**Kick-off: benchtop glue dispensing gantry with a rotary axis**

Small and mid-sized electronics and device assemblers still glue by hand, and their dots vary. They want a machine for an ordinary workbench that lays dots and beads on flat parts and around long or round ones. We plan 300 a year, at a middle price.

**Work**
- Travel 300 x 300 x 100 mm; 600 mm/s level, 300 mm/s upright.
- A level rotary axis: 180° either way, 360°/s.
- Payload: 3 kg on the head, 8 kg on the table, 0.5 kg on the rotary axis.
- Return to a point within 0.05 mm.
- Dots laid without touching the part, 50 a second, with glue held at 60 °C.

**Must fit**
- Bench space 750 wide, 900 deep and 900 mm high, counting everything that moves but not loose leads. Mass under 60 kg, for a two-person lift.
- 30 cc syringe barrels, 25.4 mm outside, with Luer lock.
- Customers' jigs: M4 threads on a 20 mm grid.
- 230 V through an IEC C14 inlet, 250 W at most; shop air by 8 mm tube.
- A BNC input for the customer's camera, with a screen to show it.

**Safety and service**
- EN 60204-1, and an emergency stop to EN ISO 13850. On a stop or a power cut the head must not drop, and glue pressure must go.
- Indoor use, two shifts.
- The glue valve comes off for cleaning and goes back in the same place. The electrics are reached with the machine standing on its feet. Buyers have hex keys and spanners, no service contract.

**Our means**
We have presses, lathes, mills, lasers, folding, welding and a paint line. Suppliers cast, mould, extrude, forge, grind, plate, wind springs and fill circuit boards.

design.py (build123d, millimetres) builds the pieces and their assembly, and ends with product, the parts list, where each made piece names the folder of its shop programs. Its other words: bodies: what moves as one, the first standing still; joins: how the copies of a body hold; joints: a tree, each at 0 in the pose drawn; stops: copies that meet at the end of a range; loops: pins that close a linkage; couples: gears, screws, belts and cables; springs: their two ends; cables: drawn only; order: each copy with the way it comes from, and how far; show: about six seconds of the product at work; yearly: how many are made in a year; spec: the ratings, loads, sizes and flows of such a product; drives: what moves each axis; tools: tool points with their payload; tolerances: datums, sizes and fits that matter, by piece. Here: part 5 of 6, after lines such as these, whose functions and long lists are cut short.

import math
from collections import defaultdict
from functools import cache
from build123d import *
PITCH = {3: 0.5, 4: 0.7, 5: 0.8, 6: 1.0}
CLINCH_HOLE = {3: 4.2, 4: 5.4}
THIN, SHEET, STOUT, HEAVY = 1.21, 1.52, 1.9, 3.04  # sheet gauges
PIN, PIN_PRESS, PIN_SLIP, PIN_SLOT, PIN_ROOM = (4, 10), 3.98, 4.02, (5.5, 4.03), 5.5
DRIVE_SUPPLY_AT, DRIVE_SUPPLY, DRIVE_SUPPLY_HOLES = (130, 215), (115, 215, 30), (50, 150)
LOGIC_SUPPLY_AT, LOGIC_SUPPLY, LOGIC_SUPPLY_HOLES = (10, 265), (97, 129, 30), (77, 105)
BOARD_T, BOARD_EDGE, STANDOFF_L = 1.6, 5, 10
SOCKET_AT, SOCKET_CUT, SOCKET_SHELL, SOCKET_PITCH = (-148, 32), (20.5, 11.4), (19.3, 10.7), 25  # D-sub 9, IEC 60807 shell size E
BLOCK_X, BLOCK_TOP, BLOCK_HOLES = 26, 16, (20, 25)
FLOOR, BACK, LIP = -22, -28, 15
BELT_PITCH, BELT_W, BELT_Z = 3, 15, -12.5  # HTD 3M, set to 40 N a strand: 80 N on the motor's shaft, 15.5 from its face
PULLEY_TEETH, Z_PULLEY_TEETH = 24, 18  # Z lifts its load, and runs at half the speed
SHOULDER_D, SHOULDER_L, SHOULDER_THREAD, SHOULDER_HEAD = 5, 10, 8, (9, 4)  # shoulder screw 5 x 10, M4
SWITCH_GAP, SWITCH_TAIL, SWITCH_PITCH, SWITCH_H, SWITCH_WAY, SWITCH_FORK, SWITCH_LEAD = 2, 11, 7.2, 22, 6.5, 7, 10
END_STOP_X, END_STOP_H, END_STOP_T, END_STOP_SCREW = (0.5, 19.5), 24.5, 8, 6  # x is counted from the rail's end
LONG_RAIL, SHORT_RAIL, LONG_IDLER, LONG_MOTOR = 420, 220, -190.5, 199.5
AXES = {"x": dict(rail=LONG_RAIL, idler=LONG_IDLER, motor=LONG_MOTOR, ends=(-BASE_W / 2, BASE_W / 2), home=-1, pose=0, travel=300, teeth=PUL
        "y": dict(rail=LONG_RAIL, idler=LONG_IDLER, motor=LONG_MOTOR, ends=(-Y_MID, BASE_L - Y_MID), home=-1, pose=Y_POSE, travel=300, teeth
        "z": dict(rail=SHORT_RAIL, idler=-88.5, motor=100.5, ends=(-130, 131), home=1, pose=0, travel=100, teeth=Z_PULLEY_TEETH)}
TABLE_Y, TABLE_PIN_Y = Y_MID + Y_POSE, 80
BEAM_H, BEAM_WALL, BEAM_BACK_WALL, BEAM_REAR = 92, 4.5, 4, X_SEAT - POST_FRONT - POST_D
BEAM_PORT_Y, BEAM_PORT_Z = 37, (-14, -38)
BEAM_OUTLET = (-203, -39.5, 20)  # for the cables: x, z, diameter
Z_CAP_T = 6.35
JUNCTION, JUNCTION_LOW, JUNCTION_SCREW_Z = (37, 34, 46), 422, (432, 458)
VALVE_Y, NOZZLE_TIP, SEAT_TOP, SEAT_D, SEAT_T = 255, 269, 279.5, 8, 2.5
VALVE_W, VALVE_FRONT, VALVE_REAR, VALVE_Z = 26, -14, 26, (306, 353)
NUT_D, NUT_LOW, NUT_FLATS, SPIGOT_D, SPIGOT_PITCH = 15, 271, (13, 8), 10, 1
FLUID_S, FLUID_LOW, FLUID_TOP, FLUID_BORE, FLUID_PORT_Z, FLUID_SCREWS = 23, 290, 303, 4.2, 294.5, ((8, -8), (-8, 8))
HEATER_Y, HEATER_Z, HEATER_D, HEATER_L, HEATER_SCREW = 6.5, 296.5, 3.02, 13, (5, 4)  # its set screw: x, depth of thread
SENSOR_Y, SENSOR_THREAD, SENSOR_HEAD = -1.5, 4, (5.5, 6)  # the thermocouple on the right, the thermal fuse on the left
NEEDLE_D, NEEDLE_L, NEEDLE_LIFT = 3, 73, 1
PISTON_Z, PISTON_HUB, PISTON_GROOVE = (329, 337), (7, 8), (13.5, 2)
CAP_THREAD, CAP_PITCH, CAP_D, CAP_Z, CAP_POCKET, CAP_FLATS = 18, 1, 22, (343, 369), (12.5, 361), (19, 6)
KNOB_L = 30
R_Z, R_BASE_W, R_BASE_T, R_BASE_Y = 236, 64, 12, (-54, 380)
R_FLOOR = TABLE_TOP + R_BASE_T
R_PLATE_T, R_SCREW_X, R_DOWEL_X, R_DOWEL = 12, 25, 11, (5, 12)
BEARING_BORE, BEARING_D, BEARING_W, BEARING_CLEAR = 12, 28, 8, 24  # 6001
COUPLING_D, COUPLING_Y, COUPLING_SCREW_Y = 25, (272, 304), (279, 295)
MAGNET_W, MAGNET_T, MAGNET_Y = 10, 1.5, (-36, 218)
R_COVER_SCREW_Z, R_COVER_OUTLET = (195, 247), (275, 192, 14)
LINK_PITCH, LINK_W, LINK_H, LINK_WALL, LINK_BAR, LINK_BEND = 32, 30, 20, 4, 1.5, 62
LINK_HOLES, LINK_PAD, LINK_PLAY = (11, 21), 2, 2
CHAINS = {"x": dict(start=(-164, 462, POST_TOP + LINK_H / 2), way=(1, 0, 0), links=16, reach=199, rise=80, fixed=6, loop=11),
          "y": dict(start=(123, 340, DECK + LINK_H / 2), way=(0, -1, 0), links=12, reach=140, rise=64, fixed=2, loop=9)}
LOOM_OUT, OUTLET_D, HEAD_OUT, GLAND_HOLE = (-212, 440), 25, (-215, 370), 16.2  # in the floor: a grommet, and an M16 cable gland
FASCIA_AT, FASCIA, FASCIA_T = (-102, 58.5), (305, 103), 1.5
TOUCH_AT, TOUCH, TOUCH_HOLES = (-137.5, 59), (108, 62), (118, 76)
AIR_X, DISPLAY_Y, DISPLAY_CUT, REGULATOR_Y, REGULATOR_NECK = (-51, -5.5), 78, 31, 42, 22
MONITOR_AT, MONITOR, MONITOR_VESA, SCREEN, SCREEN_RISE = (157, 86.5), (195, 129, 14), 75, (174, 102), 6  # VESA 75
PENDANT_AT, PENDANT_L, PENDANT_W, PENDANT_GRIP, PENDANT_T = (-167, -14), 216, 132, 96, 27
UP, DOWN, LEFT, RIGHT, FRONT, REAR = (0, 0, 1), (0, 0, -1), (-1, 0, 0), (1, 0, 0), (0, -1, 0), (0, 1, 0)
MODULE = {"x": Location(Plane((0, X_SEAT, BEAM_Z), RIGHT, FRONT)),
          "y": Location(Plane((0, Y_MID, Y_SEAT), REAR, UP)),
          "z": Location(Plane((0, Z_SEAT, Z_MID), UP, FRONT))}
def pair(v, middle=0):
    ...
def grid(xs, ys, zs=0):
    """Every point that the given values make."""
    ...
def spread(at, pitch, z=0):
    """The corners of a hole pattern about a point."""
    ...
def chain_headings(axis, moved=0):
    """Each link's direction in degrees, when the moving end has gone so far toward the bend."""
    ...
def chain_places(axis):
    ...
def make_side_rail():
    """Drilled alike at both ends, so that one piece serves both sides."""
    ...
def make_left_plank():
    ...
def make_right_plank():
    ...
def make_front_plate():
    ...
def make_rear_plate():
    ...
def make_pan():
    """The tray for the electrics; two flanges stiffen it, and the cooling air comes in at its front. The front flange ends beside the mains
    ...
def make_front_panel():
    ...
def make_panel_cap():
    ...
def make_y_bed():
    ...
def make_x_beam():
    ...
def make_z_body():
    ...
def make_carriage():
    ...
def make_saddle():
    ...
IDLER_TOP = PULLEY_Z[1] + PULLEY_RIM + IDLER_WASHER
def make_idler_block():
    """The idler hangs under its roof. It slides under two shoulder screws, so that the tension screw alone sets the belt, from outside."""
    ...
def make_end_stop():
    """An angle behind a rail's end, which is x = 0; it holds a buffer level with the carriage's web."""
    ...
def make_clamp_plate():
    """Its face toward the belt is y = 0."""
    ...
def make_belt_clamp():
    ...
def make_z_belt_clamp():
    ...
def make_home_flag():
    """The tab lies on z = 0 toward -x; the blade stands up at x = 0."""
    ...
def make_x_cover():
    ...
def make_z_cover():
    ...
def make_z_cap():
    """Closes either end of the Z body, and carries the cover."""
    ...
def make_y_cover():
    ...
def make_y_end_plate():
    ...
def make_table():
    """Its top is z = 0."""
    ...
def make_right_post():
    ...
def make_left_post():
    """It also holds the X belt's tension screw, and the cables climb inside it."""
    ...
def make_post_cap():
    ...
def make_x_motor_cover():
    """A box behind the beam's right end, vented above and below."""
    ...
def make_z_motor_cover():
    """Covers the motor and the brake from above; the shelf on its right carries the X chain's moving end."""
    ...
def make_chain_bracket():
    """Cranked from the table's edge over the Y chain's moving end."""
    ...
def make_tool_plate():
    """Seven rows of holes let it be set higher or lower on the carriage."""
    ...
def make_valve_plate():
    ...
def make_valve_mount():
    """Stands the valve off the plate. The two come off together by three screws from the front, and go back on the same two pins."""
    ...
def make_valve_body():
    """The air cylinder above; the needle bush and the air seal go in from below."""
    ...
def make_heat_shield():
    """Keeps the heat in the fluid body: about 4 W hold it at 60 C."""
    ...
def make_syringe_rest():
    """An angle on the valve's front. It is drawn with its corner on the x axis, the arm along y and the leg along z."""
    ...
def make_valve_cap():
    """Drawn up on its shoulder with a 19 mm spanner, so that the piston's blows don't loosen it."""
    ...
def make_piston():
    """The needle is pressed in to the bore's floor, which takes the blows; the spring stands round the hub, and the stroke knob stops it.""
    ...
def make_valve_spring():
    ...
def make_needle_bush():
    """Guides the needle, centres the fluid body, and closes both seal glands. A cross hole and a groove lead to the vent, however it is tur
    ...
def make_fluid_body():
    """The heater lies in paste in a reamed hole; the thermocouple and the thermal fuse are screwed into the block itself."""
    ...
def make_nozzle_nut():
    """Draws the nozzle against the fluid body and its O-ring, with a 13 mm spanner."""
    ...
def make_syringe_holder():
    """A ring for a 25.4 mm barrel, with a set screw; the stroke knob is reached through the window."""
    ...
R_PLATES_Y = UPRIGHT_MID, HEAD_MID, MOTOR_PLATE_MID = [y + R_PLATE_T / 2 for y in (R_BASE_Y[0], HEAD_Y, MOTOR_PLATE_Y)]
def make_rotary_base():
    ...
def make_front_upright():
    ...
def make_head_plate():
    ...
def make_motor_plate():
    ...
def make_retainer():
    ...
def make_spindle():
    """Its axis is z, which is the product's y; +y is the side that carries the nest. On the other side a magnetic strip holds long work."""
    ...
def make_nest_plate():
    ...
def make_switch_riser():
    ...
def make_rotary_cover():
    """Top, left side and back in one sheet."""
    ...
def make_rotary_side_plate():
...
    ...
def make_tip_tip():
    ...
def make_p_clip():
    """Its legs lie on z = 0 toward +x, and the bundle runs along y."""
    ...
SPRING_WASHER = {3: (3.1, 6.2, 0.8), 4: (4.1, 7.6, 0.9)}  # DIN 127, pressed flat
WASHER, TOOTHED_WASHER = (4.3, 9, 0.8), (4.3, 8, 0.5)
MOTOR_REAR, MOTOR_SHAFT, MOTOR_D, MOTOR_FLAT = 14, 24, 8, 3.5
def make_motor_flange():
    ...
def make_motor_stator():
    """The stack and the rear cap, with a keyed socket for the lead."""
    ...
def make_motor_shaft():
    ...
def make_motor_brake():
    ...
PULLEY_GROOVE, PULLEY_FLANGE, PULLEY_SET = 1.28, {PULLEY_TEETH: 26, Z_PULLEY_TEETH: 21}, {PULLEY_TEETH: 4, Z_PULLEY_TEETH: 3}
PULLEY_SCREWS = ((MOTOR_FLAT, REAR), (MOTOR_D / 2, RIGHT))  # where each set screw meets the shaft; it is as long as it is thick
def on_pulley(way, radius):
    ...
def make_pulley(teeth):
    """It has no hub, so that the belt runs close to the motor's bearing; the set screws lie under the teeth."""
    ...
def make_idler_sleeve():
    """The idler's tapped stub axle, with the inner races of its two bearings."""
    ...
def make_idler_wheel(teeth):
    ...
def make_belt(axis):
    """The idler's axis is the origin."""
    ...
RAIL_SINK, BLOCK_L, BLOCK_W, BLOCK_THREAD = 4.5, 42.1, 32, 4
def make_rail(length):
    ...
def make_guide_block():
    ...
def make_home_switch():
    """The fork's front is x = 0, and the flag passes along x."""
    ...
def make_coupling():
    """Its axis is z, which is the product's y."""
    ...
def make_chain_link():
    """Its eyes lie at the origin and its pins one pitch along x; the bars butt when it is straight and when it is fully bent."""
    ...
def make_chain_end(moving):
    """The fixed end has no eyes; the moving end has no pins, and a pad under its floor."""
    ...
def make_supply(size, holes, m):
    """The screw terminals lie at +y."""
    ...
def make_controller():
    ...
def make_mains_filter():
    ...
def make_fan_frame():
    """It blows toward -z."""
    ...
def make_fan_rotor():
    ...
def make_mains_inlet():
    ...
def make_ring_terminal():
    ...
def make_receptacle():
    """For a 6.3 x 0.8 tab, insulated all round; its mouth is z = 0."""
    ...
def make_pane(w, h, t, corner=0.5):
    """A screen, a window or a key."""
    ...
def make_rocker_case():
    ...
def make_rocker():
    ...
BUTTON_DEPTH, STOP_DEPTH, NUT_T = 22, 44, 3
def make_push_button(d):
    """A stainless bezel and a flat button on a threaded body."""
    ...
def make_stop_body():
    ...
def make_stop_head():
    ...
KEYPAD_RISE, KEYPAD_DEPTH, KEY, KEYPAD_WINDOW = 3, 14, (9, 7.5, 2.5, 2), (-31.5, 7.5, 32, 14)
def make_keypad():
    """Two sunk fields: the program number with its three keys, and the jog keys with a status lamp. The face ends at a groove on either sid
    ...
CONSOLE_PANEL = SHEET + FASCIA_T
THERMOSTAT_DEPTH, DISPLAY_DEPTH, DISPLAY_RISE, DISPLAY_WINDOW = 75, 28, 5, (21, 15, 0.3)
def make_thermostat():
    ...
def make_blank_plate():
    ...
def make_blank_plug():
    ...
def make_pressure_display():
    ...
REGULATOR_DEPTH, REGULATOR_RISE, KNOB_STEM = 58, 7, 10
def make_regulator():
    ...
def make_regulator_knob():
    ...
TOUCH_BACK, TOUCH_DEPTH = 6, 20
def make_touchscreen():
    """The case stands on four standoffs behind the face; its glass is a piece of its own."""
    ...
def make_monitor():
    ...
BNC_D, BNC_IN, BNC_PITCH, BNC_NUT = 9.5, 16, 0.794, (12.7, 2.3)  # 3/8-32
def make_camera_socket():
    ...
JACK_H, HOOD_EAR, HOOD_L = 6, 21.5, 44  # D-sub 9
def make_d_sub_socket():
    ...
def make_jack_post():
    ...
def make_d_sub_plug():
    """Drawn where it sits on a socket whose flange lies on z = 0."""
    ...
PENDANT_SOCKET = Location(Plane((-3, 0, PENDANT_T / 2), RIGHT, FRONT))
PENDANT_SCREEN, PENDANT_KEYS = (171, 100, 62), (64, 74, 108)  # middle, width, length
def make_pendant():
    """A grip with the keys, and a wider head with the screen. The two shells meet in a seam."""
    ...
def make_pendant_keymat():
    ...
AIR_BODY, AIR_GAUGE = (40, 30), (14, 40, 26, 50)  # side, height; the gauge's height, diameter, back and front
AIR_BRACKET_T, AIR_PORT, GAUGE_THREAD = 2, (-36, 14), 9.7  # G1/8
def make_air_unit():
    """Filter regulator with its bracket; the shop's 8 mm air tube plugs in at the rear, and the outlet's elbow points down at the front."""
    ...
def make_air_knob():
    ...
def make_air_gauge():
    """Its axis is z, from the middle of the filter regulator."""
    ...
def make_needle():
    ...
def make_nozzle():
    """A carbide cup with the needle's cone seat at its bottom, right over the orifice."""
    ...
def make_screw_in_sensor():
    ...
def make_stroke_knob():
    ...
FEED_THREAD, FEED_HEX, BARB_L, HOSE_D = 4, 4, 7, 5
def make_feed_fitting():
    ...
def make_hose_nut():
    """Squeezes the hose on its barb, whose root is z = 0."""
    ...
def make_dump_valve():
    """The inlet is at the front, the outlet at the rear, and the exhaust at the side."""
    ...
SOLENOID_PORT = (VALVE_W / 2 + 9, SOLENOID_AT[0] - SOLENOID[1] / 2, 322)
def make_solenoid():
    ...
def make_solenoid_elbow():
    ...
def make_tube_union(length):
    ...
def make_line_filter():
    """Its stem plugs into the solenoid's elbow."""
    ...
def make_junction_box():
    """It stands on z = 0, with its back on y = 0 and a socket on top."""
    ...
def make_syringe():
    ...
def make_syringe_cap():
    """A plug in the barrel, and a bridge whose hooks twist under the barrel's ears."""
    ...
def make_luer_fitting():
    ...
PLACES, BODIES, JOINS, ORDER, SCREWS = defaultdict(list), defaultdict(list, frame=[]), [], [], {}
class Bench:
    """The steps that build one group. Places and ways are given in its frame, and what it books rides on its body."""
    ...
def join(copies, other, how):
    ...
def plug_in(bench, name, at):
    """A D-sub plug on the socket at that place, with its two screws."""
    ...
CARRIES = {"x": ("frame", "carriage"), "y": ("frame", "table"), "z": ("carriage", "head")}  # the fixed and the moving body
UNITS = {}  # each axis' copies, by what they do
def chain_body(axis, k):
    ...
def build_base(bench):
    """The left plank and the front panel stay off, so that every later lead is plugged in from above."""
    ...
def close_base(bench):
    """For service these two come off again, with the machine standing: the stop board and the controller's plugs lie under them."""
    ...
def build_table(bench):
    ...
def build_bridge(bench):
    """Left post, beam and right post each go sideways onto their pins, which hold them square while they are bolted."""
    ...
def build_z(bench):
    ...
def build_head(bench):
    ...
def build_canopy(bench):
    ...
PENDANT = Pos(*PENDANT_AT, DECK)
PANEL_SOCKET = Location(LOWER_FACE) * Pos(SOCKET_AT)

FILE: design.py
def build_robot():
    bench = Bench()
    build_base(bench)
    build_bridge(bench)
    build_z(bench)
    build_table(bench)
    build_head(bench)
    build_canopy(bench)
    close_base(bench)
    pendant, top = bench.on(frame=PENDANT), PENDANT_T - 1.5
    case = pendant.put(pendant.book("Pendant") + pendant.book("Pendant screen", (0, PENDANT_SCREEN[0], top)) + pendant.book("Pendant keymat", (0, PENDANT_KEYS[0], top)), UP, 30)
    for under in ("Left plank-1", "Side rail-2"):
        join(case[:1], [under], "rests")
    plug_in(pendant, "Pendant plug", PENDANT_SOCKET)
    plug_in(bench, "Pendant plug", PANEL_SOCKET)
    ORDER.extend(bench.steps)


build_robot()

if __name__ == "__main__":
    shape = cache(lambda make, *sizes: make(*sizes))
    assembly = Compound(children=[
        *[at * shape(make_side_rail) for at in PLACES["Side rail"]],  # Side rail
        *[at * shape(make_left_plank) for at in PLACES["Left plank"]],  # Left plank
        *[at * shape(make_right_plank) for at in PLACES["Right plank"]],  # Right plank
        *[at * shape(make_y_bed) for at in PLACES["Y bed"]],  # Y bed
        *[at * shape(make_y_cover) for at in PLACES["Y cover"]],  # Y cover
        *[at * shape(make_x_beam) for at in PLACES["X beam"]],  # X beam
        *[at * shape(make_z_body) for at in PLACES["Z body"]],  # Z body
        *[at * shape(make_left_post) for at in PLACES["Left post"]],  # Left post
        *[at * shape(make_right_post) for at in PLACES["Right post"]],  # Right post
        *[at * shape(make_carriage) for at in PLACES["Carriage"]],  # Carriage
        *[at * shape(make_saddle) for at in PLACES["Saddle"]],  # Saddle
        *[at * shape(make_cheek_spacer) for at in PLACES["Cheek spacer"]],  # Cheek spacer
        *[at * shape(make_front_panel) for at in PLACES["Front panel"]],  # Front panel
        *[at * shape(make_x_cover) for at in PLACES["X cover"]],  # X cover
        *[at * shape(make_z_cover) for at in PLACES["Z cover"]],  # Z cover
        *[at * shape(make_front_plate) for at in PLACES["Front plate"]],  # Front plate
        *[at * shape(make_rear_plate) for at in PLACES["Rear plate"]],  # Rear plate
        *[at * shape(make_y_end_plate) for at in PLACES["Y end plate"]],  # Y end plate
        *[at * shape(make_z_cap) for at in PLACES["Z cap"]],  # Z cap
        *[at * shape(make_idler_block) for at in PLACES["Idler block"]],  # Idler block
        *[at * shape(make_belt_clamp) for at in PLACES["Belt clamp"]],  # Belt clamp
        *[at * shape(make_z_belt_clamp) for at in PLACES["Z belt clamp"]],  # Z belt clamp
        *[at * shape(make_clamp_plate) for at in PLACES["Clamp plate"]],  # Clamp plate
        *[at * shape(make_end_stop) for at in PLACES["End stop"]],  # End stop
        *[at * shape(make_table) for at in PLACES["Table"]],  # Table
        *[at * shape(make_tool_plate) for at in PLACES["Tool plate"]],  # Tool plate
        *[at * shape(make_valve_plate) for at in PLACES["Valve plate"]],  # Valve plate
        *[at * shape(make_rotary_base) for at in PLACES["Rotary base"]],  # Rotary base
        *[at * shape(make_front_upright) for at in PLACES["Front upright"]],  # Front upright
        *[at * shape(make_head_plate) for at in PLACES["Head plate"]],  # Head plate
        *[at * shape(make_motor_plate) for at in PLACES["Motor plate"]],  # Motor plate
        *[at * shape(make_switch_riser) for at in PLACES["Switch riser"]],  # Switch riser
        *[at * shape(make_piston) for at in PLACES["Piston"]],  # Piston
        *[at * shape(make_valve_body) for at in PLACES["Valve body"]],  # Valve body
        *[at * shape(make_valve_cap) for at in PLACES["Valve cap"]],  # Valve cap
        *[at * shape(make_valve_mount) for at in PLACES["Valve mount"]],  # Valve mount
        *[at * shape(make_syringe_holder) for at in PLACES["Syringe holder"]],  # Syringe holder
        *[at * shape(make_syringe_rest) for at in PLACES["Syringe rest"]],  # Syringe rest
        *[at * shape(make_heat_shield) for at in PLACES["Heat shield"]],  # Heat shield
        *[at * shape(make_nozzle_nut) for at in PLACES["Nozzle nut"]],  # Nozzle nut
        *[at * shape(make_panel_cap) for at in PLACES["Panel cap"]],  # Panel cap
        *[at * shape(make_post_cap) for at in PLACES["Post cap"]],  # Post cap
        *[at * shape(make_x_motor_cover) for at in PLACES["X motor cover"]],  # X motor cover
        *[at * shape(make_z_motor_cover) for at in PLACES["Z motor cover"]],  # Z motor cover
        *[at * shape(make_pan) for at in PLACES["Pan"]],  # Pan
        *[at * shape(make_home_flag) for at in PLACES["Home flag"]],  # Home flag
        *[at * shape(make_chain_bracket) for at in PLACES["Chain bracket"]],  # Chain bracket
        *[at * shape(make_left_cheek) for at in PLACES["Left cheek"]],  # Left cheek
        *[at * shape(make_right_cheek) for at in PLACES["Right cheek"]],  # Right cheek
        *[at * shape(make_cheek_column) for at in PLACES["Cheek column"]],  # Cheek column
        *[at * shape(make_cheek_foot) for at in PLACES["Cheek foot"]],  # Cheek foot
        *[at * shape(make_console_hood) for at in PLACES["Console hood"]],  # Console hood
        *[at * shape(make_console_face) for at in PLACES["Console face"]],  # Console face
        *[at * shape(make_console_rear_cover) for at in PLACES["Console rear cover"]],  # Console rear cover
        *[at * shape(make_rotary_cover) for at in PLACES["Rotary cover"]],  # Rotary cover
        *[at * shape(make_rotary_side_plate) for at in PLACES["Rotary side plate"]],  # Rotary side plate
        *[at * shape(make_retainer) for at in PLACES["Retainer"]],  # Retainer
        *[at * shape(make_nest_plate) for at in PLACES["Nest plate"]],  # Nest plate
        *[at * shape(make_spindle) for at in PLACES["Spindle"]],  # Spindle
        *[at * shape(make_fluid_body) for at in PLACES["Fluid body"]],  # Fluid body
        *[at * shape(make_needle_bush) for at in PLACES["Needle bush"]],  # Needle bush
        *[at * shape(make_valve_spring) for at in PLACES["Valve spring"]],  # Valve spring
        *[at * shape(make_fascia) for at in PLACES["Fascia"]],  # Fascia
        *[at * shape(make_stop_board) for at in PLACES["Stop board"]],  # Stop board
        *[at * shape(make_valve_board) for at in PLACES["Valve board"]],  # Valve board
        *[at * shape(make_clinch_nut, 3) for at in PLACES["Clinch nut M3"]],  # Clinch nut M3
        *[at * shape(make_clinch_nut, 4) for at in PLACES["Clinch nut M4"]],  # Clinch nut M4
        *[at * shape(make_ring, 3, CLINCH_HOLE[3], STANDOFF_L) for at in PLACES["Board standoff"]],  # Board standoff
        *[at * shape(make_ring, 3, CLINCH_HOLE[3], TOUCH_BACK) for at in PLACES["Screen standoff"]],  # Screen standoff
        *[at * shape(make_dowel, *R_DOWEL) for at in PLACES["Dowel"]],  # Dowel
        *[at * shape(make_dowel, *PIN) for at in PLACES["Locating pin"]],  # Locating pin
        *[at * shape(make_shoulder_screw) for at in PLACES["Shoulder screw"]],  # Shoulder screw
        *[at * shape(make_ring, *TOOTHED_WASHER) for at in PLACES["Toothed washer M4"]],  # Toothed washer M4
        *[at * shape(make_nut, 5, 8, 2.5) for at in PLACES["Lock nut"]],  # Lock nut
        *[at * shape(make_nut, 4, 7, 3.2) for at in PLACES["Earth nut"]],  # Earth nut
        *[at * shape(make_ring, *WASHER) for at in PLACES["Washer M4"]],  # Washer M4
        *[at * shape(make_bearing_outer_ring) for at in PLACES["Bearing outer ring"]],  # Bearing outer ring
        *[at * shape(make_ring, BEARING_BORE, 17.1, BEARING_W) for at in PLACES["Bearing inner ring"]],  # Bearing inner ring
        *[at * shape(make_o_ring, 3, 1.5) for at in PLACES["Needle O-ring"]],  # Needle O-ring
        *[at * shape(make_o_ring, 13, 1.5) for at in PLACES["Piston O-ring"]],  # Piston O-ring
        *[at * shape(make_o_ring, 4.5, 1) for at in PLACES["Face O-ring"]],  # Face O-ring
        *[at * shape(make_ring, *SPRING_WASHER[3]) for at in PLACES["Spring washer M3"]],  # Spring washer M3
        *[at * shape(make_ring, *SPRING_WASHER[4]) for at in PLACES["Spring washer M4"]],  # Spring washer M4
        *[at * shape(make_tip_screw) for at in PLACES["Syringe screw"]],  # Syringe screw
        *[at * shape(make_tip_tip) for at in PLACES["Syringe screw tip"]],  # Syringe screw tip
        *[at * shape(make_p_clip) for at in PLACES["P-clip"]],  # P-clip
        *[at * shape(make_cord_body) for at in PLACES["Gland body"]],  # Gland body
        *[at * shape(make_cord_seal) for at in PLACES["Gland seal"]],  # Gland seal
        *[at * shape(make_cord_dome_nut) for at in PLACES["Gland dome nut"]],  # Gland dome nut
        *[at * shape(make_cord_locknut) for at in PLACES["Gland locknut"]],  # Gland locknut
        *[at * shape(make_circlip) for at in PLACES["Circlip"]],  # Circlip
        *[at * shape(make_foot) for at in PLACES["Foot"]],  # Foot
        *[at * shape(make_buffer) for at in PLACES["Buffer"]],  # Buffer
        *[at * shape(make_deck_grommet) for at in PLACES["Deck grommet"]],  # Deck grommet
        *[at * shape(make_grommet, R_COVER_OUTLET[2], 11, THIN) for at in PLACES["Housing grommet"]],  # Housing grommet
        *[at * shape(make_grommet, OUTLET_D, 21, SHEET) for at in PLACES["Console grommet"]],  # Console grommet
        *[at * shape(make_grommet, 10, 7, THIN) for at in PLACES["Air grommet"]],  # Air grommet
        *[at * shape(make_cable_bush, BEAM_OUTLET[2], BEAM_H / 2 - BEAM_PORT_Y + 4.5) for at in PLACES["Beam cable bush"]],  # Beam cable bush
        *[at * shape(make_cable_bush, SWITCH_WAY, -BACK) for at in PLACES["Long cable bush"]],  # Long cable bush
        *[at * shape(make_cable_bush, SWITCH_WAY, Z_CAP_T) for at in PLACES["Short cable bush"]],  # Short cable bush
        *[at * shape(make_motor_flange) for at in PLACES["Motor flange"]],  # Motor flange
        *[at * shape(make_motor_stator) for at in PLACES["Motor stator"]],  # Motor stator
        *[at * shape(make_motor_shaft) for at in PLACES["Motor shaft"]],  # Motor shaft
        *[at * shape(make_motor_flange) for at in PLACES["Brake motor flange"]],  # Brake motor flange
        *[at * shape(make_motor_stator) for at in PLACES["Brake motor stator"]],  # Brake motor stator
        *[at * shape(make_motor_shaft) for at in PLACES["Brake motor shaft"]],  # Brake motor shaft
        *[at * shape(make_motor_brake) for at in PLACES["Motor brake"]],  # Motor brake
        *[at * shape(make_pulley, PULLEY_TEETH) for at in PLACES["Pulley"]],  # Pulley
        *[at * shape(make_pulley, Z_PULLEY_TEETH) for at in PLACES["Z pulley"]],  # Z pulley
        *[at * shape(make_idler_wheel, PULLEY_TEETH) for at in PLACES["Idler wheel"]],  # Idler wheel
        *[at * shape(make_idler_sleeve) for at in PLACES["Idler sleeve"]],  # Idler sleeve
        *[at * shape(make_idler_wheel, Z_PULLEY_TEETH) for at in PLACES["Z idler wheel"]],  # Z idler wheel
        *[at * shape(make_idler_sleeve) for at in PLACES["Z idler sleeve"]],  # Z idler sleeve
        *[at * shape(make_belt, "x") for at in PLACES["Long belt"]],  # Long belt
        *[at * shape(make_belt, "z") for at in PLACES["Short belt"]],  # Short belt
        *[at * shape(make_rail, LONG_RAIL) for at in PLACES["Long rail"]],  # Long rail
        *[at * shape(make_guide_block) for at in PLACES["Long rail block"]],  # Long rail block
        *[at * shape(make_rail, SHORT_RAIL) for at in PLACES["Short rail"]],  # Short rail
        *[at * shape(make_guide_block) for at in PLACES["Short rail block"]],  # Short rail block
        *[at * shape(make_coupling) for at in PLACES["Coupling"]],  # Coupling
        *[at * shape(make_pane, MAGNET_W, MAGNET_Y[1] - MAGNET_Y[0], MAGNET_T) for at in PLACES["Magnetic strip"]],  # Magnetic strip
        *[at * shape(make_home_switch) for at in PLACES["Home switch"]],  # Home switch
        *[at * shape(make_chain_link) for at in PLACES["Chain link"]],  # Chain link
        *[at * shape(make_chain_end, False) for at in PLACES["Chain fixed end"]],  # Chain fixed end
        *[at * shape(make_chain_end, True) for at in PLACES["Chain moving end"]],  # Chain moving end
        *[at * shape(make_supply, DRIVE_SUPPLY, DRIVE_SUPPLY_HOLES, 4) for at in PLACES["Drive supply"]],  # Drive supply
        *[at * shape(make_supply, LOGIC_SUPPLY, LOGIC_SUPPLY_HOLES, 3) for at in PLACES["Logic supply"]],  # Logic supply
        *[at * shape(make_controller) for at in PLACES["Controller"]],  # Controller
        *[at * shape(make_mains_filter) for at in PLACES["Mains filter"]],  # Mains filter
        *[at * shape(make_fan_frame) for at in PLACES["Fan frame"]],  # Fan frame
        *[at * shape(make_fan_rotor) for at in PLACES["Fan rotor"]],  # Fan rotor
        *[at * shape(make_mains_inlet) for at in PLACES["Mains inlet"]],  # Mains inlet
        *[at * shape(make_ring_terminal) for at in PLACES["Earth terminal"]],  # Earth terminal
        *[at * shape(make_receptacle) for at in PLACES["Receptacle"]],  # Receptacle
        *[at * shape(make_rocker_case) for at in PLACES["Rocker case"]],  # Rocker case
        *[at * shape(make_rocker) for at in PLACES["Rocker"]],  # Rocker
        *[at * shape(make_push_button, 19) for at in PLACES["Push button 19"]],  # Push button 19
        *[at * shape(make_push_button, 16) for at in PLACES["Push button 16"]],  # Push button 16
        *[at * shape(make_push_button, 19) for at in PLACES["Latching button 19"]],  # Latching button 19
        *[at * shape(make_push_button, 16) for at in PLACES["Latching button 16"]],  # Latching button 16
        *[at * shape(make_stop_body) for at in PLACES["Stop button"]],  # Stop button
        *[at * shape(make_stop_head) for at in PLACES["Stop button head"]],  # Stop button head
        *[at * shape(make_nut, 16, 19, NUT_T) for at in PLACES["Button nut M16"]],  # Button nut M16
        *[at * shape(make_nut, 19, 22, NUT_T) for at in PLACES["Button nut M19"]],  # Button nut M19
        *[at * shape(make_nut, 22, 26, NUT_T) for at in PLACES["Button nut M22"]],  # Button nut M22
        *[at * shape(make_keypad) for at in PLACES["Keypad"]],  # Keypad
        *[at * shape(make_pane, *KEYPAD_WINDOW[2:], 0.5) for at in PLACES["Keypad window"]],  # Keypad window
        *[at * shape(make_pane, *KEY) for at in PLACES["Program key"]],  # Program key
        *[at * shape(make_pane, *KEY) for at in PLACES["Jog key"]],  # Jog key
        *[at * shape(make_d_sub_socket) for at in PLACES["Pendant socket"]],  # Pendant socket
        *[at * shape(make_jack_post) for at in PLACES["Jack post"]],  # Jack post
        *[at * shape(make_d_sub_plug) for at in PLACES["Pendant plug"]],  # Pendant plug
        *[at * shape(make_d_sub_plug) for at in PLACES["Valve plug"]],  # Valve plug
        *[at * shape(make_pendant) for at in PLACES["Pendant"]],  # Pendant
        *[at * shape(make_pane, *PENDANT_SCREEN[1:], 1, 4) for at in PLACES["Pendant screen"]],  # Pendant screen
        *[at * shape(make_pendant_keymat) for at in PLACES["Pendant keymat"]],  # Pendant keymat
        *[at * shape(make_touchscreen) for at in PLACES["Touchscreen"]],  # Touchscreen
        *[at * shape(make_pane, *TOUCH, FASCIA_T, 0.8) for at in PLACES["Touchscreen glass"]],  # Touchscreen glass
        *[at * shape(make_monitor) for at in PLACES["Monitor"]],  # Monitor
        *[at * shape(make_pane, SCREEN[0] + 4, SCREEN[1] + 4, 1) for at in PLACES["Monitor screen"]],  # Monitor screen
        *[at * shape(make_camera_socket) for at in PLACES["Camera socket"]],  # Camera socket
        *[at * shape(make_nut, BNC_D, *BNC_NUT) for at in PLACES["Camera socket nut"]],  # Camera socket nut
        *[at * shape(make_thermostat) for at in PLACES["Temperature controller"]],  # Temperature controller
        *[at * shape(make_blank_plate) for at in PLACES["Blank plate"]],  # Blank plate
        *[at * shape(make_blank_plug) for at in PLACES["Blank plug"]],  # Blank plug
        *[at * shape(make_pressure_display) for at in PLACES["Pressure display"]],  # Pressure display
        *[at * shape(make_pane, *DISPLAY_WINDOW) for at in PLACES["Pressure display window"]],  # Pressure display window
        *[at * shape(make_regulator) for at in PLACES["Regulator"]],  # Regulator
        *[at * shape(make_regulator_knob) for at in PLACES["Regulator knob"]],  # Regulator knob
        *[at * shape(make_ring, REGULATOR_NECK, 28, 5) for at in PLACES["Regulator nut"]],  # Regulator nut
        *[at * shape(make_air_unit) for at in PLACES["Filter regulator"]],  # Filter regulator
        *[at * shape(make_air_knob) for at in PLACES["Filter regulator knob"]],  # Filter regulator knob
        *[at * shape(make_air_gauge) for at in PLACES["Air gauge"]],  # Air gauge
        *[at * shape(make_needle) for at in PLACES["Needle"]],  # Needle
        *[at * shape(make_nozzle) for at in PLACES["Nozzle"]],  # Nozzle
        *[at * shape(make_stroke_knob) for at in PLACES["Stroke knob"]],  # Stroke knob
        *[at * shape(make_feed_fitting) for at in PLACES["Feed fitting"]],  # Feed fitting
        *[at * shape(make_hose_nut) for at in PLACES["Feed nut"]],  # Feed nut
        *[at * shape(make_ring, 0, 3, HEATER_L + 2) for at in PLACES["Heater"]],  # Heater
        *[at * shape(make_screw_in_sensor) for at in PLACES["Thermocouple"]],  # Thermocouple
        *[at * shape(make_screw_in_sensor) for at in PLACES["Thermal fuse"]],  # Thermal fuse
        *[at * shape(make_dump_valve) for at in PLACES["Dump valve"]],  # Dump valve
        *[at * shape(make_solenoid) for at in PLACES["Solenoid"]],  # Solenoid
        *[at * shape(make_solenoid_elbow) for at in PLACES["Solenoid elbow"]],  # Solenoid elbow
        *[at * shape(make_tube_union, 30) for at in PLACES["Tube union"]],  # Tube union
        *[at * shape(make_line_filter) for at in PLACES["Line filter"]],  # Line filter
        *[at * shape(make_junction_box) for at in PLACES["Junction box"]],  # Junction box
        *[at * shape(make_syringe) for at in PLACES["Syringe"]],  # Syringe
        *[at * shape(make_syringe_cap) for at in PLACES["Syringe cap"]],  # Syringe cap
        *[at * shape(make_luer_fitting) for at in PLACES["Luer fitting"]],  # Luer fitting
        *[at * shape(make_hose_nut) for at in PLACES["Luer nut"]],  # Luer nut
        *[at * shape(make_screw, "button", 3, 4) for at in PLACES["Button screw M3x4"]],  # Button screw M3x4
        *[at * shape(make_screw, "button", 3, 6) for at in PLACES["Button screw M3x6"]],  # Button screw M3x6
        *[at * shape(make_screw, "button", 3, 6) for at in PLACES["Button screw M3x6 with thread lock"]],  # Button screw M3x6 with thread lock
        *[at * shape(make_screw, "button", 3, 8) for at in PLACES["Button screw M3x8"]],  # Button screw M3x8
        *[at * shape(make_screw, "button", 3, 8) for at in PLACES["Button screw M3x8 with thread lock"]],  # Button screw M3x8 with thread lock
        *[at * shape(make_screw, "button", 3, 10) for at in PLACES["Button screw M3x10"]],  # Button screw M3x10
        *[at * shape(make_screw, "button", 3, 12) for at in PLACES["Button screw M3x12"]],  # Button screw M3x12
        *[at * shape(make_screw, "button", 4, 6) for at in PLACES["Button screw M4x6"]],  # Button screw M4x6
        *[at * shape(make_screw, "button", 4, 8) for at in PLACES["Button screw M4x8"]],  # Button screw M4x8
        *[at * shape(make_screw, "button", 4, 8) for at in PLACES["Button screw M4x8 with thread lock"]],  # Button screw M4x8 with thread lock
        *[at * shape(make_screw, "button", 4, 10) for at in PLACES["Button screw M4x10"]],  # Button screw M4x10
        *[at * shape(make_screw, "button", 4, 10) for at in PLACES["Button screw M4x10 with thread lock"]],  # Button screw M4x10 with thread lock
        *[at * shape(make_screw, "button", 4, 12) for at in PLACES["Button screw M4x12"]],  # Button screw M4x12
        *[at * shape(make_screw, "button", 4, 16) for at in PLACES["Button screw M4x16"]],  # Button screw M4x16
        *[at * shape(make_screw, "button", 4, 16) for at in PLACES["Button screw M4x16 with thread lock"]],  # Button screw M4x16 with thread lock
        *[at * shape(make_screw, "button", 4, 25) for at in PLACES["Button screw M4x25 with thread lock"]],  # Button screw M4x25 with thread lock
        *[at * shape(make_screw, "button", 5, 8) for at in PLACES["Button screw M5x8"]],  # Button screw M5x8
        *[at * shape(make_screw, "button", 5, 16) for at in PLACES["Button screw M5x16 with thread lock"]],  # Button screw M5x16 with thread lock
        *[at * shape(make_screw, "button", 5, 20) for at in PLACES["Button screw M5x20"]],  # Button screw M5x20
        *[at * shape(make_screw, "button", 6, 55) for at in PLACES["Button screw M6x55"]],  # Button screw M6x55
        *[at * shape(make_screw, "cap", 3, 8) for at in PLACES["Cap screw M3x8"]],  # Cap screw M3x8
        *[at * shape(make_screw, "cap", 3, 10) for at in PLACES["Cap screw M3x10"]],  # Cap screw M3x10
        *[at * shape(make_screw, "cap", 3, 12) for at in PLACES["Cap screw M3x12"]],  # Cap screw M3x12
        *[at * shape(make_screw, "cap", 3, 20) for at in PLACES["Cap screw M3x20"]],  # Cap screw M3x20

        *[at * shape(make_screw, "cap", 3, 25) for at in PLACES["Cap screw M3x25"]],  # Cap screw M3x25
        *[at * shape(make_screw, "cap", 3, 30) for at in PLACES["Cap screw M3x30"]],  # Cap screw M3x30
        *[at * shape(make_screw, "cap", 3, 35) for at in PLACES["Cap screw M3x35"]],  # Cap screw M3x35
        *[at * shape(make_screw, "cap", 4, 10) for at in PLACES["Cap screw M4x10"]],  # Cap screw M4x10
        *[at * shape(make_screw, "cap", 4, 12) for at in PLACES["Cap screw M4x12"]],  # Cap screw M4x12
        *[at * shape(make_screw, "cap", 4, 16) for at in PLACES["Cap screw M4x16"]],  # Cap screw M4x16
        *[at * shape(make_screw, "cap", 4, 20) for at in PLACES["Cap screw M4x20 with thread lock"]],  # Cap screw M4x20 with thread lock
        *[at * shape(make_screw, "cap", 4, 30) for at in PLACES["Cap screw M4x30"]],  # Cap screw M4x30
        *[at * shape(make_screw, "cap", 4, 50) for at in PLACES["Cap screw M4x50 with thread lock"]],  # Cap screw M4x50 with thread lock
        *[at * shape(make_screw, "cap", 5, 16) for at in PLACES["Cap screw M5x16"]],  # Cap screw M5x16
        *[at * shape(make_screw, "cap", 5, 20) for at in PLACES["Cap screw M5x20"]],  # Cap screw M5x20
        *[at * shape(make_screw, "cap", 6, 12) for at in PLACES["Cap screw M6x12"]],  # Cap screw M6x12
        *[at * shape(make_screw, "cap", 6, 16) for at in PLACES["Cap screw M6x16"]],  # Cap screw M6x16
        *[at * shape(make_screw, "countersunk", 3, 10) for at in PLACES["Countersunk screw M3x10"]],  # Countersunk screw M3x10
        *[at * shape(make_screw, "set", 3, 3) for at in PLACES["Set screw M3x3 with thread lock"]],  # Set screw M3x3 with thread lock
        *[at * shape(make_screw, "set", 4, 4) for at in PLACES["Set screw M4x4 with thread lock"]],  # Set screw M4x4 with thread lock
        *[at * shape(make_screw, "set", 4, 8) for at in PLACES["Set screw M4x8 with thread lock"]],  # Set screw M4x8 with thread lock
    ])


# ================================================================ product
BLUE, GREY, BLACK = "#0f8fc0", "#d9dad6 paint", "#1c1d20"
PROFILE, PLATE, ALU_SHEET, STEEL_SHEET, STAINLESS = "aluminium 6063-T6", "aluminium 6061-T6", "aluminium 5052-H32", "steel DC01", "stainless steel 304"


def made(material, finish, *names, **words):
    return {name: {"folder": name.lower().replace(" ", "_"), "material": material, "finish": finish, **words} for name in names}


def unit(sold_as, *parts):
    """A bought unit's parts: name, material, finish, grams, and its threads if it has any."""
    return {name: {"bought": sold_as, "material": material, "finish": finish, "grams": grams, **({"threads": threads[0]} if threads else {})} for name, material, finish, grams, *threads in parts}


def threads(d, points, way, length, male=False, pitch=None):
    return [{"male": male, "d": d, "pitch": pitch or PITCH[d], "from": list(p), "to": [a + b * length for a, b in zip(p, way)]} for p in points]


def jack_threads(at):
    return [t for x in pair(SOCKET_PITCH / 2) for t in threads(3, [tuple((at * Pos(x, 0, JACK_H)).position)], Bench(frame=at).way(DOWN), JACK_H - 1)]


ORIGIN = [(0, 0, 0)]
STEPPER = "two-phase stepper motor NEMA 23 with lead socket, shaft 8 x 24, 2.8 A, 1.2 N m"
SET_THREADS = {teeth: [t for _, way in PULLEY_SCREWS for t in threads(m, on_pulley(way, MOTOR_D / 2), way, m)] for teeth, m in PULLEY_SET.items()}
AXLE_THREAD, SENSOR_THREADS = threads(5, [(0, 0, IDLER_TOP)], DOWN, 14), threads(3, ORIGIN, DOWN, SENSOR_THREAD, True)
BLOCK_THREADS = threads(3, spread((0, 0), BLOCK_HOLES, BLOCK_TOP), DOWN, BLOCK_THREAD)

PIECES = {
    **made(PROFILE, "aluminium", "Side rail", "Left plank", "Right plank", "Y bed", "Y cover", "X beam", "Z body", "Left post", "Right post", "Carriage", "Saddle", "End stop", "Cheek spacer"),
    **made(PROFILE, f"{BLUE} anodised aluminium", "Front panel", "X cover", "Z cover"),
    **made(PROFILE, "#1f62b8 anodised aluminium", "Syringe rest"),
    **made(PLATE, "aluminium", "Front plate", "Rear plate", "Y end plate", "Z cap", "Idler block", "Belt clamp", "Z belt clamp", "Table", "Tool plate", "Valve plate",
           "Rotary base", "Front upright", "Head plate", "Motor plate", "Switch riser", "Piston"),
    **made(PLATE, "#1f62b8 anodised aluminium", "Valve body"),
    **made(PLATE, "#1f62b8 anodised aluminium", "Valve cap", threads=threads(CAP_THREAD, [(0, 0, CAP_Z[0])], UP, VALVE_Z[1] - 2 - CAP_Z[0], True, CAP_PITCH)),
    **made(PLATE, f"{BLACK} anodised aluminium", "Valve mount"),
    **made(PLATE, "#a3a9b0 anodised aluminium", "Syringe holder"),
    **made(PLATE, "#d3202a anodised aluminium", "Nozzle nut", threads=threads(SPIGOT_D, [(0, 0, FLUID_LOW - 0.5)], DOWN, FLUID_LOW - SEAT_TOP, False, SPIGOT_PITCH)),
    **made(ALU_SHEET, f"{BLUE} anodised aluminium", "Panel cap", "Post cap"),
    **made(STEEL_SHEET, f"{BLUE} paint", "X motor cover"),
    **made(STEEL_SHEET, f"{BLACK} paint", "Z motor cover"),
    **made(STEEL_SHEET, "zinc steel", "Pan", "Home flag", "Clamp plate", "Chain bracket"),
    **made(STEEL_SHEET, GREY, "Left cheek", "Right cheek", "Cheek column", "Cheek foot", "Console hood", "Console face", "Console rear cover"),
    **made(STAINLESS, "stainless steel", "Rotary cover", "Rotary side plate", "Retainer", "Nest plate"),
    **made("stainless steel 303", "stainless steel", "Spindle"),
    **made("stainless steel 303", "stainless steel", "Fluid body", threads=threads(SPIGOT_D, [(0, 0, SEAT_TOP)], UP, FLUID_LOW - 2 - SEAT_TOP, True, SPIGOT_PITCH)),
    **made("PTFE", "white plastic", "Needle bush"),
    **made("bakelite", "black plastic", "Heat shield"),
    **made("spring steel", "steel", "Valve spring"),
    **made("acrylic", "#2b2d33 plastic", "Fascia"),
    **made("FR4", "green plastic", "Stop board", "Valve board"),

    **{name: {"bought": f"{STANDARD[kind]} M{m}x{length}", "finish": "stainless steel" if kind == "button" else "blackened steel"} for name, (kind, m, length) in SCREWS.items()},
    "Clinch nut M3": {"bought": "CLINCH M3"}, "Clinch nut M4": {"bought": "CLINCH M4"},
    "Board standoff": {"bought": f"STANDOFF M3x{STANDOFF_L}"}, "Screen standoff": {"bought": f"STANDOFF M3x{TOUCH_BACK}"},
    "Dowel": {"bought": "ISO2338 5x12"}, "Locating pin": {"bought": "ISO2338 4x10"}, "Lock nut": {"bought": "ISO4035 M5"}, "Earth nut": {"bought": "ISO4032 M4"}, "Washer M4": {"bought": "ISO7089 M4"},
    "Bearing outer ring": {"bought": "BEARING 6001", "finish": "blackened steel"}, "Bearing inner ring": {"bought": "BEARING 6001"},
    "Needle O-ring": {"bought": "ORING 3x1.5", "material": "rubber FKM"}, "Piston O-ring": {"bought": "ORING 13x1.5", "material": "rubber NBR"},
    "Face O-ring": {"bought": "ORING 4.5x1", "material": "rubber FKM"},
    **unit("spring lock washer M3, DIN 127 B, 3.1 x 6.2 x 0.8", ("Spring washer M3", "spring steel", "zinc steel", 0.11)),
    **unit("spring lock washer M4, DIN 127 B, 4.1 x 7.6 x 0.9", ("Spring washer M4", "spring steel", "zinc steel", 0.19)),
    **unit("serrated lock washer M4, DIN 6798 A, 4.3 x 8 x 0.5", ("Toothed washer M4", "spring steel", "zinc steel", 0.1)),
    **unit("shoulder screw 5 x 10, M4, 12.9", ("Shoulder screw", "alloy steel 12.9", "blackened steel", 4, threads(4, [(0, 0, -2)], DOWN, SHOULDER_THREAD - 2, True))),
    **unit("set screw with nylon tip M4 x 6, socket 2", ("Syringe screw", "steel", "blackened steel", 0.3, threads(TIP_D, [(0, 0, TIP_OUT)], UP, TIP_L - TIP_OUT, True)),
           ("Syringe screw tip", "PA66", "white plastic", 0.007)),
    **unit("nylon P-clip 12 mm, 10 wide, M4, black", ("P-clip", "PA6", "black plastic", 0.95)),
    **unit("cable gland M16 x 1.5, cable 4.5 to 10 mm, nylon, IP68", ("Gland body", "PA6", "black plastic", 3.3, threads(CORD_D, [(0, 0, CORD_RING)], DOWN, CORD_TL, True, 1.5)),
           ("Gland seal", "rubber", "black rubber", 1), ("Gland dome nut", "PA6", "black plastic", 2.1),
           ("Gland locknut", "PA6", "black plastic", 1.3, threads(CORD_D, [(0, 0, -CORD_PANEL)], DOWN, CORD_NT, False, 1.5))),
    **unit("shaft circlip DIN 471 12 x 1, groove 11.5 x 1.1", ("Circlip", "spring steel", "blackened steel", 0.5)),
    **unit("rubber foot 38 x 20, screw hole M6, 36 kg", ("Foot", "rubber", "black rubber", 23)),
    **unit("stop buffer 15 x 20, 80 Shore A, with a steel stud M4 x 8", ("Buffer", "rubber", "black rubber", 6, threads(4, ORIGIN, DOWN, END_STOP_T, True))),
    **unit("sealing grommet for a 16 mm hole, 3 mm panel, for two cables of 5 and 2.5 mm", ("Deck grommet", "rubber", "black rubber", 1)),
    **unit("rubber grommet for a 14 mm hole, 1.2 mm panel", ("Housing grommet", "rubber", "black rubber", 0.7)),
    **unit("rubber grommet for a 25 mm hole, 1.5 mm panel", ("Console grommet", "rubber", "black rubber", 1.8)),
    **unit("rubber grommet for a 10 mm hole, 1.2 mm panel", ("Air grommet", "rubber", "black rubber", 0.5)),
    **unit("snap-in cable bush for a 20 mm hole, 13.5 mm wall", ("Beam cable bush", "PA6", "black plastic", 1.2)),
    **unit("snap-in cable bush for a 6.5 mm hole, 28 mm wall", ("Long cable bush", "PA6", "black plastic", 0.7)),
    **unit("snap-in cable bush for a 6.5 mm hole, 6 to 6.35 mm wall", ("Short cable bush", "PA6", "black plastic", 0.2)),

    **unit(STEPPER, ("Motor flange", "aluminium", "aluminium", 45), ("Motor stator", "steel", "black paint", 626), ("Motor shaft", "steel", "ground steel", 29)),
    **unit(STEPPER + ", with spring-applied brake 24 V 1 N m", ("Brake motor flange", "aluminium", "aluminium", 45), ("Brake motor stator", "steel", "black paint", 626),
           ("Brake motor shaft", "steel", "ground steel", 29), ("Motor brake", "steel", "black paint", 300)),
    **unit("timing pulley HTD 3M, 24 teeth, 15 mm belt, bore 8, no hub, one flange", ("Pulley", "aluminium", "aluminium", 14, SET_THREADS[PULLEY_TEETH])),
    **unit("timing pulley HTD 3M, 18 teeth, 15 mm belt, bore 8, no hub, one flange", ("Z pulley", "aluminium", "aluminium", 7, SET_THREADS[Z_PULLEY_TEETH])),
    **unit("toothed idler HTD 3M, 24 teeth, 15 mm belt, one flange, on two sealed ball bearings and a stub axle tapped M5", ("Idler wheel", "aluminium", "aluminium", 16), ("Idler sleeve", "steel", "steel", 9, AXLE_THREAD)),
    **unit("toothed idler HTD 3M, 18 teeth, 15 mm belt, one flange, on two sealed ball bearings and a stub axle tapped M5", ("Z idler wheel", "aluminium", "aluminium", 7), ("Z idler sleeve", "steel", "steel", 9, AXLE_THREAD)),
    **unit("timing belt HTD 3M, 852 x 15, 3 mm pitch", ("Long belt", "rubber", "black rubber", 32)),
    **unit("timing belt HTD 3M, 432 x 15, 3 mm pitch", ("Short belt", "rubber", "black rubber", 16)),
    **unit("profile rail and carriage miniature 15, standard, 420 long, 4.61 kN", ("Long rail", "steel", "ground steel", 445), ("Long rail block", "steel", "ground steel", 59, BLOCK_THREADS)),
    **unit("profile rail and carriage miniature 15, standard, 220 long, 4.61 kN", ("Short rail", "steel", "ground steel", 233), ("Short rail block", "steel", "ground steel", 59, BLOCK_THREADS)),
    **unit("flexible shaft coupling 25 x 32, bores 12 and 8, 2 N m", ("Coupling", "aluminium", "aluminium", 32, threads(4, grid(0, -COUPLING_D / 2, COUPLING_SCREW_Y), REAR, 6.5))),
    **unit("magnetic strip 10 x 1.5, neodymium in rubber, self-adhesive", ("Magnetic strip", "rubber", "#5a5257 plastic", 19)),
    **unit("slotted optical home switch 24 V NPN", ("Home switch", "PBT", "black plastic", 4)),
    **unit("drag chain 15 x 22, closed, pitch 32", ("Chain link", "PA6", "black plastic", 8), ("Chain fixed end", "PA6", "black plastic", 8), ("Chain moving end", "PA6", "black plastic", 9)),

    **unit("switching power supply 230 V to 24 V, 200 W, enclosed", ("Drive supply", "aluminium", "aluminium", 660, threads(4, spread((0, 0), DRIVE_SUPPLY_HOLES), UP, 4))),
    **unit("switching power supply 230 V to 24 V, 108 W, enclosed", ("Logic supply", "aluminium", "aluminium", 340, threads(3, spread((0, 0), LOGIC_SUPPLY_HOLES), UP, 2))),
    **unit("four-axis motion controller with stepper drivers and a video output, 24 V, 4.8 A an axis", ("Controller", "aluminium", "black paint", 950)),
    **unit("mains filter 230 V 6 A", ("Mains filter", "steel", "zinc steel", 95)),
    **unit("axial fan 60 x 60 x 25, 24 V 2 W, 38 m3/h", ("Fan frame", "PBT", "black plastic", 38), ("Fan rotor", "PBT", "dark grey plastic", 26)),
    **unit("IEC appliance inlet C14, 10 A, with fuse, screwed, 4.8 mm tabs", ("Mains inlet", "PA6", "black plastic", 18)),
    **unit("crimp ring terminal M4, 1.5-2.5 mm2", ("Earth terminal", "copper", "tin", 1)),
    **unit("crimp receptacle 6.3 x 0.8, fully insulated, 1.5-2.5 mm2", ("Receptacle", "PA6", "#2a5db0 plastic", 1.2)),
    **unit("mains rocker switch, lit, 2-pole, 16 A, 230 V", ("Rocker case", "PA6", "black plastic", 11), ("Rocker", "PC", "red plastic", 4)),
    **unit("metal push button 19 mm, 24 V, short body, momentary, 2 NO", ("Push button 19", "stainless steel", "chrome", 20, threads(19, ORIGIN, DOWN, 13, True, 1))),
    **unit("metal push button 16 mm, 24 V, short body, momentary, 1 NO", ("Push button 16", "stainless steel", "chrome", 13, threads(16, ORIGIN, DOWN, 13, True, 1))),
    **unit("metal push button 19 mm, 24 V 3 A, short body, latching, 1 NO", ("Latching button 19", "stainless steel", "chrome", 20, threads(19, ORIGIN, DOWN, 13, True, 1))),
    **unit("metal push button 16 mm, 24 V 3 A, short body, latching, 1 NO", ("Latching button 16", "stainless steel", "chrome", 13, threads(16, ORIGIN, DOWN, 13, True, 1))),
    **unit("emergency stop button 22 mm, 32 mm head, twist release, 2 NC", ("Stop button", "PA6", "chrome", 35, threads(22, ORIGIN, DOWN, 14, True, 1)), ("Stop button head", "PC", "#c8202a plastic", 8)),
    **{k: v for d in (16, 19, 22) for k, v in unit(f"panel nut M{d}x1", (f"Button nut M{d}", "brass", "nickel", 3, threads(d, ORIGIN, UP, NUT_T, False, 1))).items()},
    **unit("program keypad with three-digit display, 24 V", ("Keypad", "ABS", "#8d9096 plastic", 60), ("Keypad window", "PC", "#2a2426 plastic", 1),
           ("Program key", "ABS", "#e8502a plastic", 0.2), ("Jog key", "ABS", "#55b4dc plastic", 0.2)),
    **unit("D-sub socket, 9 way", ("Pendant socket", "steel", "nickel", 6)),
    **unit("D-sub jack post M3", ("Jack post", "brass", "nickel", 1, threads(3, ORIGIN, DOWN, 5, True) + threads(3, [(0, 0, JACK_H - 1)], DOWN, 4.2))),
    **unit("D-sub plug, 9 way, moulded on its lead", ("Pendant plug", "PVC", "black plastic", 18)),
    **unit("D-sub plug, 9 way, with hood", ("Valve plug", "ABS", "#1b2a78 plastic", 16)),
    **unit("teach pendant with 320 x 240 screen, 24 V", ("Pendant", "ABS", "#85858c plastic", 430, jack_threads(PENDANT_SOCKET)), ("Pendant screen", "glass", "#6f6d75 plastic", 25),
           ("Pendant keymat", "silicone", "#b9705c plastic", 15)),
    **unit("touchscreen 5 inch, 24 V 4 W", ("Touchscreen", "ABS", "black plastic", 170), ("Touchscreen glass", "glass", "#666a76 plastic", 25)),
    **unit("monitor 8 inch, two video inputs, VESA 75, 24 V 8 W", ("Monitor", "aluminium", "#26272b paint", 520, threads(4, spread((0, 0), (MONITOR_VESA, MONITOR_VESA)), UP, 6)), ("Monitor screen", "glass", "#70737f plastic", 60)),
    **unit("BNC panel socket, 75 ohm, feed-through", ("Camera socket", "brass", "nickel", 11, threads(BNC_D, ORIGIN, DOWN, 8, True, BNC_PITCH))),
    **unit("panel nut 3/8-32", ("Camera socket nut", "brass", "nickel", 1.3, threads(BNC_D, ORIGIN, UP, BNC_NUT[1], False, BNC_PITCH))),
    **unit("temperature controller 48 x 24, 24 V", ("Temperature controller", "ABS", "#2f3138 plastic", 90)),
    **unit("blanking plate 48 x 24", ("Blank plate", "ABS", "#2f3138 plastic", 6)),
    **unit("blanking plug for a 16 mm hole", ("Blank plug", "PA6", "#2f3138 plastic", 1)),
    **unit("digital pressure switch 24 V, 10 bar", ("Pressure display", "PBT", "#d6d4cc plastic", 40), ("Pressure display window", "PC", "#55565c plastic", 0.3)),
    **unit("panel air regulator, 0 to 7 bar", ("Regulator", "aluminium", "aluminium", 85, threads(REGULATOR_NECK, [(0, 0, -CONSOLE_PANEL)], UP, CONSOLE_PANEL + REGULATOR_RISE, True, 1)),
           ("Regulator knob", "POM", "#a8a79f plastic", 6)),
    **unit("regulator ring nut M22x1", ("Regulator nut", "POM", "#a8a79f plastic", 2, threads(REGULATOR_NECK, ORIGIN, UP, 5, False, 1))),
    **unit("air filter regulator with bracket, 10 bar, gauge port G1/8", ("Filter regulator", "aluminium", "#b9b9b4 paint", 230, threads(GAUGE_THREAD, [(-AIR_BODY[0] / 2, 0, AIR_GAUGE[0])], RIGHT, 8, False, 0.907)),
           ("Filter regulator knob", "POM", "#8b8a86 plastic", 15)),
    **unit("air gauge 40, G1/8 at the back, 10 bar", ("Air gauge", "steel", "black paint", 55, threads(GAUGE_THREAD, [(0, 0, AIR_BODY[0] / 2)], DOWN, 7, True, 0.907))),

    **unit("carbide valve needle 3 x 73, point 1.5", ("Needle", "tungsten carbide", "ground steel", 6.7)),
    **unit("carbide jetting nozzle with seat, orifice 0.3", ("Nozzle", "tungsten carbide", "ground steel", 2)),
    **unit("knurled thumb screw M5 x 30, low, head 16", ("Stroke knob", "stainless steel", "stainless steel", 10, threads(5, ORIGIN, DOWN, KNOB_L, True))),
    **unit("hose fitting M5 with its gasket and union nut, for 5 x 3.5 hose", ("Feed fitting", "stainless steel", "stainless steel", 2, threads(5, ORIGIN, DOWN, FEED_THREAD, True)), ("Feed nut", "stainless steel", "stainless steel", 2)),
    **unit("cartridge heater 3 x 15, 24 V 15 W", ("Heater", "stainless steel", "stainless steel", 1)),
    **unit("screw-in thermocouple M3, type K", ("Thermocouple", "stainless steel", "stainless steel", 1.5, SENSOR_THREADS)),
    **unit("screw-in thermal fuse M3, 98 C, 2 A", ("Thermal fuse", "brass", "nickel", 1.5, SENSOR_THREADS)),
    **unit("solenoid valve 3/2, normally closed and vented, 24 V 2.5 W, for 4 mm tube", ("Dump valve", "aluminium", "#2a2a2c paint", 60)),
    **unit("solenoid valve 3/2, 24 V 4 W, inlet M5", ("Solenoid", "aluminium", "#2a2a2c paint", 45, threads(5, [SOLENOID_PORT], REAR, 4.5))),
    **unit("swivelling push-in elbow M5 for 4 mm tube", ("Solenoid elbow", "PBT", "#2f8fc8 plastic", 3, threads(5, [SOLENOID_PORT], REAR, 4, True))),
    **unit("push-in union for 4 mm tube", ("Tube union", "PBT", "black plastic", 4)),
    **unit("line filter with a 4 mm plug-in stem, for 4 mm tube", ("Line filter", "PBT", "white plastic", 3)),
    **unit("junction box with M3 inserts and a D-sub socket, 9 way", ("Junction box", "ABS", "black plastic", 40, threads(3, grid(0, 0, [z - JUNCTION_LOW for z in JUNCTION_SCREW_Z]), FRONT, 9) + jack_threads(Pos(0, -JUNCTION[1] / 2, JUNCTION[2])))),
    **unit("dispensing syringe barrel 30 cc, Luer lock", ("Syringe", "PP", "#dfe4e6 plastic", 13)),
    **unit("air adapter for a 30 cc barrel", ("Syringe cap", "POM", "#17805a plastic", 14)),
    **unit("Luer fitting with union nut, for 5 x 3.5 hose", ("Luer fitting", "stainless steel", "stainless steel", 3), ("Luer nut", "stainless steel", "stainless steel", 2)),
}

# ---------------------------------------------------------------- joints
JOINTS, COUPLES, LOOPS = [], [], []

for axis, a in AXES.items():
    module, (fixed, moving), parts = Bench(frame=MODULE[axis]), CARRIES[axis], UNITS[axis]
    JOINTS.append({"name": axis, "type": "slide", "on": fixed, "moves": moving, "at": module.point((a["pose"], 0, BLOCK_TOP)), "axis": module.way(RIGHT), "range": list(pair(a["travel"] / 2, -a["pose"])),
                   **({"after": {"x": -80}} if axis == "z" else {})})  # the whole Z stroke is free beside the rotary fixture
    for wheel in ("motor", "idler"):
        JOINTS.append({"name": f"{axis} {wheel}", "type": "hinge", "on": fixed, "moves": f"{axis} {wheel}", "at": module.point((a[wheel], 0, BELT_Z)), "axis": module.way(UP)})
    COUPLES += [{"follows": f"{axis} motor", "drive": axis, "ratio": -360 / (a["teeth"] * BELT_PITCH), "between": [parts["pulley"], parts["clamp"]], "belt": parts["belt"]},
                {"follows": f"{axis} idler", "drive": f"{axis} motor", "between": [parts["idler"], parts["pulley"]], "belt": parts["belt"]}]

JOINTS += [{"name": "r", "type": "hinge", "on": "table", "moves": "spindle", "at": [0, HEAD_MID, R_Z], "axis": REAR, "range": [-180, 180]},
           {"name": "needle", "type": "slide", "on": "head", "moves": "needle", "at": [0, VALVE_Y, PISTON_Z[0]], "axis": UP, "range": [0, NEEDLE_LIFT], "holds_by": "load"}]


def chain_bends(axis, travel=0):
    """The angle at each free pin of a chain. Some of the links hang from either end."""
    chain = CHAINS[axis]
    headings = chain_headings(axis, travel * sum(chain["way"]))
    return {k: headings[k] - headings[k - 1] for k in range(chain["fixed"], chain["links"]) if k != chain["loop"]}


for axis, chain in CHAINS.items():
    pins, loop = [Bench(frame=at) for at in chain_places(axis)], chain["loop"]
    for k, bend in sorted(chain_bends(axis).items(), key=lambda pin: -abs(pin[0] - loop)):
        on, moves, way = (k - 1, k, FRONT) if k < loop else (k, k - 1, REAR)
        JOINTS.append({"name": f"{axis} pin {k}", "type": "hinge", "on": chain_body(axis, on), "moves": chain_body(axis, moves), "at": pins[k].point((0, 0, 0)), "axis": pins[k].way(way),
                       "range": [-LINK_PLAY * (k > chain["fixed"]) - bend, LINK_BEND - bend], "limp": True})
    LOOPS.append({"between": [chain_body(axis, loop - 1), chain_body(axis, loop)], "at": pins[loop].point((0, 0, 0)), "axis": pins[loop].way(FRONT)})


# ---------------------------------------------------------------- close sizes: the dowels and the seats that keep the rotary axis in line
def fitted(d, points):
    return [{"at": list(p), "d": d, "size": "H7"} for p in points]


TOLERANCES = {"Rotary base": {"general": "ISO 2768-mK", "datums": [[0, TABLE_Y, R_FLOOR]], "features": fitted(R_DOWEL[0], grid(pair(R_DOWEL_X), R_PLATES_Y, R_FLOOR - 3))},
              **{name: {"general": "ISO 2768-mK", "datums": [[0, y, R_FLOOR]], "features": fitted(R_DOWEL[0], [(-R_DOWEL_X, y, R_FLOOR + 3)]) + fitted(BEARING_D, [(0, y + into, R_Z)])}
                 for name, y, into in (("Front upright", UPRIGHT_MID, -2), ("Head plate", HEAD_MID, 2))}}


# ---------------------------------------------------------------- show
def show(*moves):
    now, steps = dict(x=0, y=0, z=0, r=0, needle=0), []
    for seconds, goal in moves:
        start, count = dict(now), max(1, math.ceil(max(abs(goal.get(axis, now[axis]) - now[axis]) for axis in CHAINS) / 8))
        for k in range(1, count + 1):
            now.update({joint: start[joint] + (value - start[joint]) * k / count for joint, value in goal.items()})
            links = {}
            for axis in CHAINS:
                rest, bends = chain_bends(axis), chain_bends(axis, now[axis])
                links.update({f"{axis} pin {n}": round(bends[n] - rest[n], 2) for n in list(bends)[1:-1]})
            steps.append({"move": {**now, **links}, "seconds": seconds / count, "steady": True})
    return steps


SHOW = show((1.0, dict(x=-120, y=120, z=30)),
            (0.3, dict(z=-30)), (0.1, dict(needle=1)), (0.1, dict(needle=0)), (0.3, dict(z=20)),
            (0.8, dict(x=0, y=150, r=-180)), (0.3, dict(z=-20)),
            (0.1, dict(needle=1)), (1.6, dict(y=230, r=180)), (0.1, dict(needle=0)),
            (0.2, dict(z=15)), (0.9, dict(x=22, y=70, r=0)),
            (0.3, dict(z=-38)), (0.1, dict(needle=1)), (0.1, dict(needle=0)), (0.3, dict(z=0)),
            (0.6, dict(x=0, y=0)))

# ---------------------------------------------------------------- cables and tubes
CABLES = []
BLACK_CABLE, EARTH_WIRE, CLEAR_TUBE, MAINS_WIRES = "black rubber", "#7fae2e plastic", "#d5dade plastic", ("#6b4226 plastic", "#2a5db0 plastic")


def cable(d, *way, finish=BLACK_CABLE, radius=0):
    """A run through corner points, each rounded. A body's name holds for the points that follow it."""
    body, corners, through = "frame", [], []
    for item in way:
        if isinstance(item, str):
            body = item
        else:
            corners.append((body, Vector(item)))
    legs = [b - a for (_, a), (_, b) in zip(corners, corners[1:])]
    wants = [0] + [max(radius, 3.2 * d) * math.tan(math.radians(a.get_angle(b)) / 2) for a, b in zip(legs, legs[1:])] + [0]
    shares = [min(1, leg.length / (a + b + 1e-9)) for leg, a, b in zip(legs, wants, wants[1:])]
    for k, (body, p) in enumerate(corners):
        near = [n for n in (k - 1, k) if 0 <= n < len(legs)]
        for n in near:
            heading = legs[n].normalized()
            at = p + heading * (wants[k] * min(shares[n] for n in near) * (1 if n == k else -1))
            if not through or (at - Vector(through[-1][1])).length > 1:
                through.append([body, [round(v, 2) for v in at], [round(v, 3) for v in heading]])
    CABLES.append({"d": d, "finish": finish, "through": through})


def in_chain(axis, side):
    """The way through a drag chain, so far to the side of its middle."""
    places = chain_places(axis)
    return [item for k, at in enumerate(places) for item in (chain_body(axis, k), (at * Pos(0, side, 0)).position)]


def down_to(x, y, top, lane):
    """The end of a run that comes along a lane and drops onto a terminal."""
    return [(x, y, lane), (x, y, top)]
